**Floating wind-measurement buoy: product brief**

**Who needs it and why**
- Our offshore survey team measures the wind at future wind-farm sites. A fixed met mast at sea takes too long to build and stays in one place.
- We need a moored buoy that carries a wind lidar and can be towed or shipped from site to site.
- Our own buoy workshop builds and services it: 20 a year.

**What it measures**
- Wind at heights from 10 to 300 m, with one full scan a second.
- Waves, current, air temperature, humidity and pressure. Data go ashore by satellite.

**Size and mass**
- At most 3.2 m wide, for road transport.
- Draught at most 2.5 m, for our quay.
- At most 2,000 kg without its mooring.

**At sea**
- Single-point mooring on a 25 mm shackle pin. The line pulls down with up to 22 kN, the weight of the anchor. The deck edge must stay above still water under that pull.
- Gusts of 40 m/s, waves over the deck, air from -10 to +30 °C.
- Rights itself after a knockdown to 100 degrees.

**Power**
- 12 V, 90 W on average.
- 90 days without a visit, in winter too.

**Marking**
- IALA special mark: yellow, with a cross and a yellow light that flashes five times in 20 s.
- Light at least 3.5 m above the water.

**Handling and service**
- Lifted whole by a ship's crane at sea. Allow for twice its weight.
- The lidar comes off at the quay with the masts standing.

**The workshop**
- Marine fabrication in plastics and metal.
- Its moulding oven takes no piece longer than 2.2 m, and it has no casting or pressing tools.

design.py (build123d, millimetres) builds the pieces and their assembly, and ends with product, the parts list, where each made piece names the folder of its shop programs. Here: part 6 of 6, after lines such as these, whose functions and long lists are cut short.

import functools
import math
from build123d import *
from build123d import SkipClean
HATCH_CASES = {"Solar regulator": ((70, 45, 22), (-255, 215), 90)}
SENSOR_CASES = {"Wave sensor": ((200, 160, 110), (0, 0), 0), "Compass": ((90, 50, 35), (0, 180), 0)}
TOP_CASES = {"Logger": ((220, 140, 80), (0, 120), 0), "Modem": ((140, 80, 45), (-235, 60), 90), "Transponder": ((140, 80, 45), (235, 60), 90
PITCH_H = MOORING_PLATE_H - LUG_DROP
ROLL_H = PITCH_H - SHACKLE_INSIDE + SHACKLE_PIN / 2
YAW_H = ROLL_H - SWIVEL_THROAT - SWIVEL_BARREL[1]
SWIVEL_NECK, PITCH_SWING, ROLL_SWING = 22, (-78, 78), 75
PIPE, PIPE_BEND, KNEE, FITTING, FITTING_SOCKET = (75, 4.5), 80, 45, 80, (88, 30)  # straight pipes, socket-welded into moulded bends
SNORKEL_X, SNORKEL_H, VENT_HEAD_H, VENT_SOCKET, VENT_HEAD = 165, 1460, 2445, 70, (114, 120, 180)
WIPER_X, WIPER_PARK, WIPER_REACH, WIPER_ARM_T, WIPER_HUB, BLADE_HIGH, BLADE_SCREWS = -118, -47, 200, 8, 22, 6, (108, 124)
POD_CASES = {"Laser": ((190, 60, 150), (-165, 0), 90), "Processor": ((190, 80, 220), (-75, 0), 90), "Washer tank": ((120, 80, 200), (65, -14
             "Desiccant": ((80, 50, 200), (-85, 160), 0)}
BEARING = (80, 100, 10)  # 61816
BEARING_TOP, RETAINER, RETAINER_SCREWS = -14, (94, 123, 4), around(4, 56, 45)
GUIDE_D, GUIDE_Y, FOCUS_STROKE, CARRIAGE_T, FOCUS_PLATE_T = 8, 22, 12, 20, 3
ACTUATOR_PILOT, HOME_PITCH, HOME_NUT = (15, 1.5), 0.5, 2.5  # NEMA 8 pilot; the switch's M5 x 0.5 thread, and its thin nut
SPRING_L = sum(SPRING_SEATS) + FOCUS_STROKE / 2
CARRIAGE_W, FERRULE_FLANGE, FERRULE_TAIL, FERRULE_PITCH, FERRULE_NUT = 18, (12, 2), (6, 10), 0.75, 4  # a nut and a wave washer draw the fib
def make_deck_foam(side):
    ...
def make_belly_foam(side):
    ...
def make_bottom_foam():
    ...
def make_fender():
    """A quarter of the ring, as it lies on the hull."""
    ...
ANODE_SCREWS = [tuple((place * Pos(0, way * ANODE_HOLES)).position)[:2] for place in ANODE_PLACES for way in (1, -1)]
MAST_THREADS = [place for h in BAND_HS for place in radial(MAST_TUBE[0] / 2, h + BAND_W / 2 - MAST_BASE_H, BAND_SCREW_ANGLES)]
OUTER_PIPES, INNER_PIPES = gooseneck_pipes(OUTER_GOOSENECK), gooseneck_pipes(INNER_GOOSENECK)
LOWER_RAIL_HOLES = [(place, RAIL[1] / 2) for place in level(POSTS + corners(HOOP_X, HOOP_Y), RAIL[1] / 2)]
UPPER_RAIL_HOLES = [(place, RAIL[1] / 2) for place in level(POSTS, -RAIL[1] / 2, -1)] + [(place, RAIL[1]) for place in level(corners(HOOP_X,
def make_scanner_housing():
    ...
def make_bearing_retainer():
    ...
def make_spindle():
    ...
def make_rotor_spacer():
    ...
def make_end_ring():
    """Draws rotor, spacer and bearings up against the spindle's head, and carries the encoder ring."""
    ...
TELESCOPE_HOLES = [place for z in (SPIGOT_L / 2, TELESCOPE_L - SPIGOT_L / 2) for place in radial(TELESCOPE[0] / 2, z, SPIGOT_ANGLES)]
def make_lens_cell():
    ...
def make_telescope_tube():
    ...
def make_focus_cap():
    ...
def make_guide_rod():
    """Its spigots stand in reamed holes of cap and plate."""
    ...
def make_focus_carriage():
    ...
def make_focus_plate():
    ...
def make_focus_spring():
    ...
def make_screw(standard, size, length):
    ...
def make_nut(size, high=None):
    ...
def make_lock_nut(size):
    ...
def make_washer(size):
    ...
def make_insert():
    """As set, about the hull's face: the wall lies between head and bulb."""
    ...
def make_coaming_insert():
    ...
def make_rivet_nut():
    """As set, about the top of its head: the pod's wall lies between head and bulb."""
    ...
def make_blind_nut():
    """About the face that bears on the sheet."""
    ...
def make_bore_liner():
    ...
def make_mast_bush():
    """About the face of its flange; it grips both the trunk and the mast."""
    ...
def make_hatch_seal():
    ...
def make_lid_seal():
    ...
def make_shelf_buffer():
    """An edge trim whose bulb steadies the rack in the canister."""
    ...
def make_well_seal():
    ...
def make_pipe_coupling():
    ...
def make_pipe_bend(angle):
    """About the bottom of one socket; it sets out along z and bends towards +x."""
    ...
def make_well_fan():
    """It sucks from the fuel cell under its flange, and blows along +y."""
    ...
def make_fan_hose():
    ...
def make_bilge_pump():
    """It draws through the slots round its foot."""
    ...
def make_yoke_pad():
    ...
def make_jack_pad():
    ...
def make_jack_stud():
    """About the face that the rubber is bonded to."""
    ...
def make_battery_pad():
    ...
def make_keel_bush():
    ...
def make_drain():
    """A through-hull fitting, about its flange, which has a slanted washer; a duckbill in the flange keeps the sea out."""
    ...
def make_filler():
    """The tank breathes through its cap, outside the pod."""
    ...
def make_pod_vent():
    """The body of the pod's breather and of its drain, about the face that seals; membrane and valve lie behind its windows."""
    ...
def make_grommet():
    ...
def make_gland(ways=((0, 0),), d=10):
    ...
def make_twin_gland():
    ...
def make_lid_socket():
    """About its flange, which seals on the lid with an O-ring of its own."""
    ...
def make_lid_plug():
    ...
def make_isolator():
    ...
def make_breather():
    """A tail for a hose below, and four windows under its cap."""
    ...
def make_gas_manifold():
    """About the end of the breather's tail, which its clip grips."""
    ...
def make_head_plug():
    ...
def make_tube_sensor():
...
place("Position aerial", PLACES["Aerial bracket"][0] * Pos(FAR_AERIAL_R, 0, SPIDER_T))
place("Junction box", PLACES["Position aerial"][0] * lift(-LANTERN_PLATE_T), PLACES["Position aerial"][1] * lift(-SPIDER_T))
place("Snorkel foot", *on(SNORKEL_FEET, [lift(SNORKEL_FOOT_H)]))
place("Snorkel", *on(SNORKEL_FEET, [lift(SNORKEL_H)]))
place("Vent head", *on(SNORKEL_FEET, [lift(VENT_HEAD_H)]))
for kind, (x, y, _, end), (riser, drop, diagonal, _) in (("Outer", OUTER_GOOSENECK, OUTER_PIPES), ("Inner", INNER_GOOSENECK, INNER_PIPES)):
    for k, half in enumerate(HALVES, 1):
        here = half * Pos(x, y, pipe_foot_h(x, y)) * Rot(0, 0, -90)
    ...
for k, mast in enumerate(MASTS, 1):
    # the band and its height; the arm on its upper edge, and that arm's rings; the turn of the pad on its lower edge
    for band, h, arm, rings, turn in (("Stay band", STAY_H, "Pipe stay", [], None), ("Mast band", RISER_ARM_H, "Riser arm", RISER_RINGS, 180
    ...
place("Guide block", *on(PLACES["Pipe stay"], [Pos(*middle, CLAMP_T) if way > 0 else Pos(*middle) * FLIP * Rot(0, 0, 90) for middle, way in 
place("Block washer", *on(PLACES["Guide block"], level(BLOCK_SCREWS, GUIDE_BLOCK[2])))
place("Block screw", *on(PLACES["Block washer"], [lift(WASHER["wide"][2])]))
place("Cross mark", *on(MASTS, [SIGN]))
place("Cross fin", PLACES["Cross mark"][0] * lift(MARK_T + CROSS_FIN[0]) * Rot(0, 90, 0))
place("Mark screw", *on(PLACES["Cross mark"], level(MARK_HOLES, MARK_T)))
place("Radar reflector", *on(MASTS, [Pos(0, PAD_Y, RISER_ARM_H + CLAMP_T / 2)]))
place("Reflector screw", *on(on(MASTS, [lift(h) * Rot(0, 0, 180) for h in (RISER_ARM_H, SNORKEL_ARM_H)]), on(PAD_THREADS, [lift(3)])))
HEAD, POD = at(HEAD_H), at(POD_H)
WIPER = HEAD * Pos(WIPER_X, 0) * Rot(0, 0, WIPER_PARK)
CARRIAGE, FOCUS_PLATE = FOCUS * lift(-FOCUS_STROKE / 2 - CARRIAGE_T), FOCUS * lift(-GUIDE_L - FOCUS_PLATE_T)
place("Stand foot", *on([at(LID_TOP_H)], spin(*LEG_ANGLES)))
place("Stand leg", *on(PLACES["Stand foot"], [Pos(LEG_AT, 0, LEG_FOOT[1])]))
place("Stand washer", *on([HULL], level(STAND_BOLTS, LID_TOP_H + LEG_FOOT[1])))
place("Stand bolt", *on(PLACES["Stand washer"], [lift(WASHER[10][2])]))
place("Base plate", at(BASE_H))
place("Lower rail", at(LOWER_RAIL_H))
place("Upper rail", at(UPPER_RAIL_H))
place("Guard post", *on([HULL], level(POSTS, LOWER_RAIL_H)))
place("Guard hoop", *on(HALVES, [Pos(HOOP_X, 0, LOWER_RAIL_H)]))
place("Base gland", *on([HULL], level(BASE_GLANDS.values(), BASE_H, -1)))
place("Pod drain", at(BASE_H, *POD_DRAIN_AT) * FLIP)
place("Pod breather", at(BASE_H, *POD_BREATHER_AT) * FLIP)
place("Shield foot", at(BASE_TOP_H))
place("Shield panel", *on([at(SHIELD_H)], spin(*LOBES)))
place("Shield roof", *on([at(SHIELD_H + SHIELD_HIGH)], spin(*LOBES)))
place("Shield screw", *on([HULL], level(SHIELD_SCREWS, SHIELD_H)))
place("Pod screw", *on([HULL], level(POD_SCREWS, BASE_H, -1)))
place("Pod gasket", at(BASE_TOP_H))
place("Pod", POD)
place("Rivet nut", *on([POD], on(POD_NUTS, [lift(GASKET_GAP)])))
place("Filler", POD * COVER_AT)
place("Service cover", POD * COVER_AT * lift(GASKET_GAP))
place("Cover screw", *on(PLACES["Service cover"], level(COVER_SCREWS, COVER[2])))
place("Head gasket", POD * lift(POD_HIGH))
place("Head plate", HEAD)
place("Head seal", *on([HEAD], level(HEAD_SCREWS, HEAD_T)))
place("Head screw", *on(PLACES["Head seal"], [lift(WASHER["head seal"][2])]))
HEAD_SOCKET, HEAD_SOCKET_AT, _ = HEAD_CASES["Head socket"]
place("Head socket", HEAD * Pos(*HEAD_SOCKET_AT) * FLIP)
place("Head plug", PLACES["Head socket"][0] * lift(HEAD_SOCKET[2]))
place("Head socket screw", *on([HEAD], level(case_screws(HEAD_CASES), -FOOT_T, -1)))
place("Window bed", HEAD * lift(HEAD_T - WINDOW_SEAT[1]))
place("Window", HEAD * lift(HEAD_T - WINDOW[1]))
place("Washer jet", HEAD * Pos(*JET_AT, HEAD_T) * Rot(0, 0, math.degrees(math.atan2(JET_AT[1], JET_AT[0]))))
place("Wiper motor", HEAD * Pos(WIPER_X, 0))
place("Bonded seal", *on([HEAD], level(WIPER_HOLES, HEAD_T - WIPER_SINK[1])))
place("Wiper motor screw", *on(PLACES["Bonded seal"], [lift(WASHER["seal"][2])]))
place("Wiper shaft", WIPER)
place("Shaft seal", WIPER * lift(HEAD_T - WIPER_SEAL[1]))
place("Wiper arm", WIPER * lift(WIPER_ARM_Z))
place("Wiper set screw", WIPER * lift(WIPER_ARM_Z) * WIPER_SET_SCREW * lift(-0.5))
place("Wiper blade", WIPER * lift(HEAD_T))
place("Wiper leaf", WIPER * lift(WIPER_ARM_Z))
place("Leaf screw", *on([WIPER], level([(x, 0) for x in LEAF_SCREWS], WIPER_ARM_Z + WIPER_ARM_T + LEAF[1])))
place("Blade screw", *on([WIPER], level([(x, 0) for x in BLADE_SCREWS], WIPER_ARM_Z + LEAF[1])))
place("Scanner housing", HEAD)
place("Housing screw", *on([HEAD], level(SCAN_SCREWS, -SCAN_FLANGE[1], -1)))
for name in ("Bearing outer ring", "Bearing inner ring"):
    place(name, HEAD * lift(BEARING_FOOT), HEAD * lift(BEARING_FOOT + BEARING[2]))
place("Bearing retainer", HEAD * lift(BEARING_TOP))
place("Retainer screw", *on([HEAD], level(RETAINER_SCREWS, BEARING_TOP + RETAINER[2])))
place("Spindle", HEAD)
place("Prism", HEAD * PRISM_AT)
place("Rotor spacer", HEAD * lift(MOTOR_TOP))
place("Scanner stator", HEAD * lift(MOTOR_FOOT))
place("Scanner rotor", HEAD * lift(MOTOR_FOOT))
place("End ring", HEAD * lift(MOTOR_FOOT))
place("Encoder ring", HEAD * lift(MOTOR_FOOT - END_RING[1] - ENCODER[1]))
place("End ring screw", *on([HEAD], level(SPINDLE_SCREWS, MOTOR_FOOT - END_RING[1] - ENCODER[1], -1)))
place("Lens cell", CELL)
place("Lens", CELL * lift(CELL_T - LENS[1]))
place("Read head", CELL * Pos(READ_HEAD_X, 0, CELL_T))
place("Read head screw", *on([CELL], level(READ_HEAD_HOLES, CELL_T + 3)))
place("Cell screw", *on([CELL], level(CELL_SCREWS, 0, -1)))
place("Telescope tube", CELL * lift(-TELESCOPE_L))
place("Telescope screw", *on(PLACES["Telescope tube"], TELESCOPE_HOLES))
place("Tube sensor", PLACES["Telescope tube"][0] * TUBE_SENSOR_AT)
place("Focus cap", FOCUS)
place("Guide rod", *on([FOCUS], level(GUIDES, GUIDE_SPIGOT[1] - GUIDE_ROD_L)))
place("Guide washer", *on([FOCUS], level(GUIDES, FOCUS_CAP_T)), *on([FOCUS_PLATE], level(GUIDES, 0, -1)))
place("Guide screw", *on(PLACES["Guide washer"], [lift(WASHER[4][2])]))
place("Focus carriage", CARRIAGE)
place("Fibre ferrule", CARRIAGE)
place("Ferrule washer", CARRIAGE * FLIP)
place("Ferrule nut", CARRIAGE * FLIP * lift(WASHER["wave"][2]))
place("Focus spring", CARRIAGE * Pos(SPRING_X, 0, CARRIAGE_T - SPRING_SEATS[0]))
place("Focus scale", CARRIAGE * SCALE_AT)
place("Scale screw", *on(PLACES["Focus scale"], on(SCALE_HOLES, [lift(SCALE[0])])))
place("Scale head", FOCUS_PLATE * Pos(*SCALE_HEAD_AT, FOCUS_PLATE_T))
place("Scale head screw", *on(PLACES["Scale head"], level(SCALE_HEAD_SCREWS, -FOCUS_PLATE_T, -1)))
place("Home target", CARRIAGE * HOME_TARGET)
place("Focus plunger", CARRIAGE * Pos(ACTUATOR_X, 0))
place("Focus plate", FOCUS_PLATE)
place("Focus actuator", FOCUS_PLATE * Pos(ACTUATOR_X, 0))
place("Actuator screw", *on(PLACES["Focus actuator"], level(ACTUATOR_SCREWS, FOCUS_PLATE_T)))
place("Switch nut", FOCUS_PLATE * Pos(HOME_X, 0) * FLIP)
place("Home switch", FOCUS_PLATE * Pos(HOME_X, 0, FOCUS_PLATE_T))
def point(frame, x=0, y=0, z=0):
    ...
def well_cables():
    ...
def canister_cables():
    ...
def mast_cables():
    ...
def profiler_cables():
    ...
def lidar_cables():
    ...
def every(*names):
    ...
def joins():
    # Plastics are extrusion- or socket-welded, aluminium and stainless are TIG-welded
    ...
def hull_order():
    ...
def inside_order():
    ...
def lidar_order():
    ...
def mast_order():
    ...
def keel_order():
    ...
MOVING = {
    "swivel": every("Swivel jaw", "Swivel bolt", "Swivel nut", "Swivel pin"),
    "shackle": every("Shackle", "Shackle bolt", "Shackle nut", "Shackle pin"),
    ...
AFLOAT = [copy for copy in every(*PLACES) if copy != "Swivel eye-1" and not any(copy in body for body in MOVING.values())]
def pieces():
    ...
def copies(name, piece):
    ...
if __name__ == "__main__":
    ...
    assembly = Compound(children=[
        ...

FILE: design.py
        *copies("Scanner housing", make_scanner_housing()),  # Scanner housing
        *copies("Bearing retainer", make_bearing_retainer()),  # Bearing retainer
        *copies("Spindle", make_spindle()),  # Spindle
        *copies("Rotor spacer", make_rotor_spacer()),  # Rotor spacer
        *copies("End ring", make_end_ring()),  # End ring
        *copies("Lens cell", make_lens_cell()),  # Lens cell
        *copies("Telescope tube", make_telescope_tube()),  # Telescope tube
        *copies("Focus cap", make_focus_cap()),  # Focus cap
        *copies("Guide rod", make_guide_rod()),  # Guide rod
        *copies("Focus carriage", make_focus_carriage()),  # Focus carriage
        *copies("Focus plate", make_focus_plate()),  # Focus plate
        *copies("Focus spring", make_focus_spring()),  # Focus spring
        *copies("Deck foam right", make_deck_foam(-1)),  # Deck foam right
        *copies("Deck foam left", make_deck_foam(1)),  # Deck foam left
        *copies("Belly foam right", make_belly_foam(-1)),  # Belly foam right
        *copies("Belly foam left", make_belly_foam(1)),  # Belly foam left
        *copies("Bottom foam", make_bottom_foam()),  # Bottom foam
        *copies("Insert", make_insert()),  # Insert
        *copies("Well seal", make_well_seal()),  # Well seal
        *copies("Bore liner", make_bore_liner()),  # Bore liner
        *copies("Pipe coupling", make_pipe_coupling()),  # Pipe coupling
        *copies("Drain", make_drain()),  # Drain
        *copies("Drain nut", make_nut(12)),  # Drain nut
        *copies("Jack pad", make_jack_pad()),  # Jack pad
        *copies("Jack stud", make_jack_stud()),  # Jack stud
        *copies("Jack nut", make_nut(12)),  # Jack nut
        *copies("Canister anode", make_anode()),  # Canister anode
        *copies("Canister anode screw", make_screw("ISO4762", 8, 30)),  # Canister anode screw
        *copies("Fender", make_fender()),  # Fender
        *copies("Fender screw", make_screw("ISO4762", 8, 40)),  # Fender screw
        *copies("Eye tie rod", make_screw("ROD", 12, EYE_ROD)),  # Eye tie rod
        *copies("Eye nut", make_lock_nut(12)),  # Eye nut
        *copies("Mast bush", make_mast_bush()),  # Mast bush
        *copies("Heel screw", make_screw("ISO4762", 6, 25)),  # Heel screw
        *copies("Coaming gland", make_gland()),  # Coaming gland
        *copies("Coaming insert", make_coaming_insert()),  # Coaming insert
        *copies("Hatch seal", make_hatch_seal()),  # Hatch seal
        *copies("Hatch washer", make_washer("wide")),  # Hatch washer
        *copies("Hatch screw", make_screw("ISO7380", 8, 25)),  # Hatch screw
        *copies("Blind nut", make_blind_nut()),  # Blind nut
        *copies("Solar regulator", make_case(HATCH_CASES["Solar regulator"][0])),  # Solar regulator
        *copies("Solar panel", make_solar_panel()),  # Solar panel
        *copies("Panel screw", make_screw("ISO7380", 5, 16)),  # Panel screw
        *copies("Fuel cell", make_fuel_cell()),  # Fuel cell
        *copies("Bilge pump", make_bilge_pump()),  # Bilge pump
        *copies("Fuel cell screw", make_screw("ISO4762", 8, 30)),  # Fuel cell screw
        *copies("Well fan", make_well_fan()),  # Well fan
        *copies("Fan screw", make_screw("ISO4762", 5, 12)),  # Fan screw
        *copies("Fan hose", make_fan_hose()),  # Fan hose
        *copies("Cartridge", make_cartridge()),  # Cartridge
        *copies("Yoke pad", make_yoke_pad()),  # Yoke pad
        *copies("Hold rod", make_screw("ROD", 8, HOLD_ROD)),  # Hold rod
        *copies("Hold nut", make_lock_nut(8)),  # Hold nut
        *copies("Rack rod", make_screw("ROD", 12, RACK_ROD)),  # Rack rod
        *copies("Battery", make_battery()),  # Battery
        *copies("Battery pad", make_battery_pad()),  # Battery pad
        *copies("Clamp rod", make_screw("ROD", 8, CLAMP_ROD)),  # Clamp rod
        *copies("Clamp nut", make_lock_nut(8)),  # Clamp nut
        *copies("Terminal fuse", make_terminal_fuse()),  # Terminal fuse
        *copies("Pole screw", make_screw("ISO4017", 6, 10)),  # Pole screw
        *copies("Shelf buffer", make_shelf_buffer()),  # Shelf buffer
        *copies("Rack washer", make_washer(12)),  # Rack washer
        *copies("Rack nut", make_lock_nut(12)),  # Rack nut
        *copies("Wave sensor", make_case(SENSOR_CASES["Wave sensor"][0])),  # Wave sensor
        *copies("Compass", make_case(SENSOR_CASES["Compass"][0])),  # Compass
        *copies("Logger", make_case(TOP_CASES["Logger"][0])),  # Logger
        *copies("Modem", make_case(TOP_CASES["Modem"][0], 8)),  # Modem
        *copies("Transponder", make_case(TOP_CASES["Transponder"][0], 8)),  # Transponder
        *copies("Sensor case screw", make_screw("ISO4762", 5, 10)),  # Sensor case screw
        *copies("Top case screw", make_screw("ISO4762", 5, 10)),  # Top case screw
        *copies("Pod case screw", make_screw("ISO4762", 5, 10)),  # Pod case screw
        *copies("Power pillar", make_pillar()),  # Power pillar
        *copies("Power board screw", make_screw("ISO4762", 3, 6)),  # Power board screw
        *copies("Drive pillar", make_pillar()),  # Drive pillar
        *copies("Drive board screw", make_screw("ISO4762", 3, 6)),  # Drive board screw
        *copies("Lid seal", make_lid_seal()),  # Lid seal
        *copies("Lid washer", make_washer(10)),  # Lid washer
        *copies("Lid bolt", make_screw("ISO4017", 10, 25)),  # Lid bolt
        *copies("Lid socket", make_lid_socket()),  # Lid socket
        *copies("Lid plug", make_lid_plug()),  # Lid plug
        *copies("Coax socket", make_lid_socket()),  # Coax socket
        *copies("Coax plug", make_lid_plug()),  # Coax plug
        *copies("Isolator", make_isolator()),  # Isolator
        *copies("Breather", make_breather()),  # Breather
        *copies("Gas manifold", make_gas_manifold()),  # Gas manifold
        *copies("Keel bolt", make_screw("ISO4017", 16, 70)),  # Keel bolt
        *copies("Keel bush", make_keel_bush()),  # Keel bush
        *copies("Keel washer", make_washer(16)),  # Keel washer
        *copies("Keel nut", make_lock_nut(16)),  # Keel nut
        *copies("Ballast rod", make_screw("ROD", 20, BALLAST_ROD)),  # Ballast rod
        *copies("Ballast nut", make_lock_nut(20)),  # Ballast nut
        *copies("Anode", make_anode()),  # Anode
        *copies("Anode screw", make_screw("ISO4762", 8, 30)),  # Anode screw
        *copies("Profiler washer", make_washer("wide")),  # Profiler washer
        *copies("Profiler screw", make_screw("ISO4762", 8, 25)),  # Profiler screw
        *copies("Profiler", make_profiler()),  # Profiler
        *copies("Profiler lock screw", make_screw("ISO4762", 6, 20)),  # Profiler lock screw
        *copies("Shackle", make_shackle()),  # Shackle
        *copies("Shackle bolt", make_shackle_bolt(SHACKLE_GRIP)),  # Shackle bolt
        *copies("Shackle nut", make_lock_nut(20)),  # Shackle nut
        *copies("Shackle pin", make_split_pin()),  # Shackle pin
        *copies("Swivel jaw", make_swivel_jaw()),  # Swivel jaw
        *copies("Swivel bolt", make_shackle_bolt(SWIVEL_GRIP)),  # Swivel bolt
        *copies("Swivel nut", make_lock_nut(20)),  # Swivel nut
        *copies("Swivel pin", make_split_pin()),  # Swivel pin
        *copies("Swivel eye", make_swivel_eye()),  # Swivel eye
        *copies("Mast gland", make_gland()),  # Mast gland
        *copies("Twin gland", make_twin_gland()),  # Twin gland
        *copies("Grommet", make_grommet()),  # Grommet
        *copies("Joint screw", make_screw("ISO4762", 6, 25)),  # Joint screw
        *copies("Tracker", make_tracker()),  # Tracker
        *copies("Lantern screw", make_screw("ISO4762", 8, 25)),  # Lantern screw
        *copies("Lantern", make_lantern()),  # Lantern
        *copies("Position aerial", make_position_aerial()),  # Position aerial
        *copies("Anemometer", make_anemometer()),  # Anemometer
        *copies("Anemometer screw", make_screw("ISO7380", 5, 12)),  # Anemometer screw
        *copies("Satellite aerial", make_satellite_aerial()),  # Satellite aerial
        *copies("Air probe", make_air_probe()),  # Air probe
        *copies("Pressure inlet", make_pressure_inlet()),  # Pressure inlet
        *copies("Whip aerial", make_whip_aerial()),  # Whip aerial
        *copies("Plug boot", make_boot()),  # Plug boot
        *copies("Junction box", make_junction_box()),  # Junction box
        *copies("Vent head", make_vent_head()),  # Vent head

        *copies("Return bend", make_pipe_bend(180)),  # Return bend
        *copies("Pipe knee", make_pipe_bend(KNEE)),  # Pipe knee
        *copies("Clamp screw", make_screw("ISO4762", 6, 30)),  # Clamp screw
        *copies("Band screw", make_screw("ISO7380", 8, 12)),  # Band screw
        *copies("Block washer", make_washer("wide")),  # Block washer
        *copies("Block screw", make_screw("ISO4762", 8, 80)),  # Block screw
        *copies("Mark screw", make_screw("ISO7380", 6, 16)),  # Mark screw
        *copies("Radar reflector", make_reflector()),  # Radar reflector
        *copies("Reflector screw", make_screw("ISO7380", 6, 16)),  # Reflector screw
        *copies("Stand washer", make_washer(10)),  # Stand washer
        *copies("Stand bolt", make_screw("ISO4017", 10, 35)),  # Stand bolt
        *copies("Base gland", make_gland()),  # Base gland
        *copies("Pod breather", make_pod_vent()),  # Pod breather
        *copies("Pod drain", make_pod_vent()),  # Pod drain
        *copies("Shield screw", make_screw("ISO7380", 6, 16)),  # Shield screw
        *copies("Pod screw", make_screw("ISO4762", 6, 30)),  # Pod screw
        *copies("Rivet nut", make_rivet_nut()),  # Rivet nut
        *copies("Filler", make_filler()),  # Filler
        *copies("Laser", make_case(POD_CASES["Laser"][0], 12)),  # Laser
        *copies("Processor", make_case(POD_CASES["Processor"][0], 12)),  # Processor
        *copies("Washer tank", make_washer_tank()),  # Washer tank
        *copies("Fan", make_fan()),  # Fan
        *copies("Desiccant", make_case(POD_CASES["Desiccant"][0], 5)),  # Desiccant
        *copies("Cover screw", make_screw("ISO7380", 6, 20)),  # Cover screw
        *copies("Head seal", make_washer("head seal")),  # Head seal
        *copies("Head screw", make_screw("ISO7380", 6, 35)),  # Head screw
        *copies("Head socket", make_case(HEAD_SOCKET)),  # Head socket
        *copies("Head plug", make_head_plug()),  # Head plug
        *copies("Head socket screw", make_screw("ISO4762", 5, 10)),  # Head socket screw
        *copies("Window bed", make_window_bed()),  # Window bed
        *copies("Window", make_window()),  # Window
        *copies("Washer jet", make_jet()),  # Washer jet
        *copies("Wiper motor", make_wiper_motor()),  # Wiper motor
        *copies("Bonded seal", make_washer("seal")),  # Bonded seal
        *copies("Wiper motor screw", make_screw("ISO4762", 3, 16)),  # Wiper motor screw
        *copies("Wiper shaft", make_wiper_shaft()),  # Wiper shaft
        *copies("Shaft seal", make_shaft_seal()),  # Shaft seal
        *copies("Wiper set screw", make_screw("ISO4026", 4, 8)),  # Wiper set screw
        *copies("Leaf screw", make_screw("ISO4762", 3, 8)),  # Leaf screw
        *copies("Wiper blade", make_wiper_blade()),  # Wiper blade
        *copies("Blade screw", make_screw("ISO4762", 3, 4)),  # Blade screw
        *copies("Housing screw", make_screw("ISO4762", 5, 16)),  # Housing screw
        *copies("Bearing outer ring", make_bearing_ring(True)),  # Bearing outer ring
        *copies("Bearing inner ring", make_bearing_ring(False)),  # Bearing inner ring
        *copies("Retainer screw", make_screw("ISO4762", 4, 12)),  # Retainer screw
        *copies("Prism", make_prism()),  # Prism
        *copies("Scanner stator", make_stator()),  # Scanner stator
        *copies("Scanner rotor", make_rotor()),  # Scanner rotor
        *copies("Encoder ring", make_encoder_ring()),  # Encoder ring
        *copies("End ring screw", make_screw("ISO4762", 3, 12)),  # End ring screw
        *copies("Lens", make_lens()),  # Lens
        *copies("Read head", make_read_head()),  # Read head
        *copies("Read head screw", make_screw("ISO4762", 3, 10)),  # Read head screw
        *copies("Cell screw", make_screw("ISO4762", 4, 16)),  # Cell screw
        *copies("Telescope screw", make_screw("ISO7380", 4, 8)),  # Telescope screw
        *copies("Tube sensor", make_tube_sensor()),  # Tube sensor
        *copies("Guide washer", make_washer(4)),  # Guide washer
        *copies("Guide screw", make_screw("ISO4762", 4, 12)),  # Guide screw
        *copies("Fibre ferrule", make_ferrule()),  # Fibre ferrule
        *copies("Ferrule washer", make_washer("wave")),  # Ferrule washer
        *copies("Ferrule nut", make_nut(8, FERRULE_NUT)),  # Ferrule nut
        *copies("Focus scale", make_focus_scale()),  # Focus scale
        *copies("Scale screw", make_screw("ISO4762", 2, 6)),  # Scale screw
        *copies("Scale head", make_scale_head()),  # Scale head
        *copies("Scale head screw", make_screw("ISO4762", 2, 6)),  # Scale head screw
        *copies("Home target", make_screw("ISO4026", 5, 6)),  # Home target
        *copies("Focus plunger", make_plunger()),  # Focus plunger
        *copies("Focus actuator", make_actuator()),  # Focus actuator
        *copies("Actuator screw", make_screw("ISO4762", 2, 6)),  # Actuator screw
        *copies("Switch nut", make_nut(5, HOME_NUT)),  # Switch nut
        *copies("Home switch", make_home_switch()),  # Home switch
    ])

    product = {
        "name": "Floating wind-lidar buoy",
        "yearly": 20,
        "pieces": pieces(),
        # It floats with the fender 226 above the sea and 2,380 kg to spare at the deck's edge, and rights itself from 120 degrees of heel
        "stands": False,
        "mounted": ["Swivel eye-1"],
        "balances": True,
        "bodies": {"mooring": ["Swivel eye-1"], "buoy": AFLOAT, **MOVING},
        "joins": joins(),
        "joints": [
            {"name": "yaw", "type": "hinge", "on": "mooring", "moves": "swivel", "at": list(at(YAW_H).position), "axis": [0, 0, 1], "holds_by": "load"},
            {"name": "roll", "type": "hinge", "on": "swivel", "moves": "shackle", "at": list(at(ROLL_H).position), "axis": [0, 1, 0], "range": [-ROLL_SWING, ROLL_SWING], "slack": True, "holds_by": "load"},
            {"name": "pitch", "type": "hinge", "on": "shackle", "moves": "buoy", "at": list(at(PITCH_H).position), "axis": [1, 0, 0], "range": list(PITCH_SWING), "holds_by": "load"},
            {"name": "scanner", "type": "hinge", "on": "buoy", "moves": "scanner", "at": list(point(HEAD, z=BEARING_TOP - BEARING[2])), "axis": [0, 0, 1]},
            {"name": "focus", "type": "slide", "on": "buoy", "moves": "focus", "at": list(CARRIAGE.position), "axis": [0, 0, 1], "range": [-FOCUS_STROKE / 2, FOCUS_STROKE / 2]},
            {"name": "wiper", "type": "hinge", "on": "buoy", "moves": "wiper", "at": list(WIPER.position), "axis": [0, 0, 1], "range": [0, -2 * WIPER_PARK]},
        ],
        "stops": [{"joint": "focus", "at": FOCUS_STROKE / 2, "between": ["Focus carriage-1", "Focus cap-1"]},
                  {"joint": "focus", "at": -FOCUS_STROKE / 2, "between": ["Focus carriage-1", "Focus plate-1"]}],
        "springs": [{"copy": "Focus spring-1", "from": ["focus", list(PLACES["Focus spring"][0].position)], "to": ["buoy", list(point(PLACES["Focus spring"][0], z=SPRING_L))]}],
        "drives": [{"joint": "scanner", "by": ["Scanner stator-1", "Scanner rotor-1"], "rated": 0.5, "peak": 1, "speed": 360},
                   {"joint": "focus", "by": ["Focus actuator-1", "Focus plunger-1"], "rated": 40, "peak": 45, "speed": 10},
                   {"joint": "wiper", "by": ["Wiper motor-1", "Wiper shaft-1"], "rated": 2, "peak": 3, "speed": 90}],
        "tools": [{"on": "Prism-1", "at": list(HEAD.position), "payload_kg": 0}],
        # 12 V bus, 30 A at most: four 62 Ah batteries -> 50 A fuse on the pole -> first pole of the isolator -> power board (30 A main fuse)
        # Charge, 25 A at most: each well's fuel cell (3.75 A) and its solar panel (2.5 A, through a regulator and a diode) share a plug and a 15 A fuse on the power board,
        #   and reach the batteries by a bus of their own -> 30 A fuse -> second pole of the isolator
        # Each fuel cell draws methanol from two cartridges and runs its own cooling fan (4 W); heat and exhaust leave by a gooseneck, its water by a drain
        # Each bilge pump (1 A, with its own switch and fuse) hangs on its fuel cell's battery terminals; its alarm contact reaches the logger through the well's cable
        # Lidar, 10 A fuse and a switch that sheds it -> drive board: scanner motor (three bridges, 2 A at the peak), encoder (5 V input), focus stepper (0.5 A driver),
        #   focus scale (5 V, clock and data), home switch (input), tube thermistor (analogue input), wiper motor (H-bridge, 1 A, its encoder and park switch in the same lead),
        #   all by one harness to the head;
        #   washer pump and fan (low-side switches), processor (12 V, resettable fuse)
        # The laser has a resettable fuse and a high-side switch that is off at rest: it is on only while the controller sees the prism turn and a loop through the head's plug is closed
        # Logger, modem, transponder and lantern each have a 3 A fuse; the logger feeds wave sensor, compass, profiler and, through the far mast's junction box, the weather sensors
        # Coaxial leads take modem and transponder to their aerials on the far mast, and the logger to the near mast's position aerial
        # The tracker has its own battery. The isolator on the lid is the stop: it parts batteries, charge and loads, so that drives and laser are dead
        "cables": [*canister_cables(), *well_cables(), *mast_cables(), *profiler_cables(), *lidar_cables()],
        "order": hull_order() + inside_order() + mast_order() + lidar_order() + keel_order(),
        "show": [{"move": {"scanner": 540, "focus": FOCUS_STROKE / 2, "pitch": 6, "roll": -5, "yaw": 20}, "seconds": 1.5},
                 {"move": {"scanner": 1080, "focus": -FOCUS_STROKE / 2, "pitch": -6, "roll": 5, "yaw": 45}, "seconds": 1.5},
                 {"light": True, "seconds": 0.8},
                 {"move": {"scanner": 1440, "wiper": -2 * WIPER_PARK, "pitch": 4, "roll": 3, "yaw": 20}, "seconds": 1.1},
                 {"move": {"scanner": 1800, "wiper": 0, "focus": 0, "pitch": 0, "roll": 0, "yaw": 0}, "seconds": 1.1}],
        # The floats lift the canister against the mooring, which holds with the weight of its anchor at most; they bear all round the flange, given as one force
        # Each lifting eye is rated for the whole buoy: half its weight, doubled for a lift at sea
        "spec": {"grams": 1700000, "size": [2800, 2800, None], "volts": 12, "watts": 90,
                 "flows": [{"of": "air", "bar": 0.001, "in": list(point(PLACES["Vent head"][0], z=VENT_SOCKET)), "out": list(point(PLACES["Outer tail"][0], z=OUTER_PIPES[3] - 10)), "bore": 50}],
                 "loads": [{"on": "Top flange-1", "newtons": 22000, "way": [0, 0, 1]},
                           *[{"on": eye, "newtons": 17000, "way": [0, 0, 1]} for eye in every("Lifting lug")]]},
    }
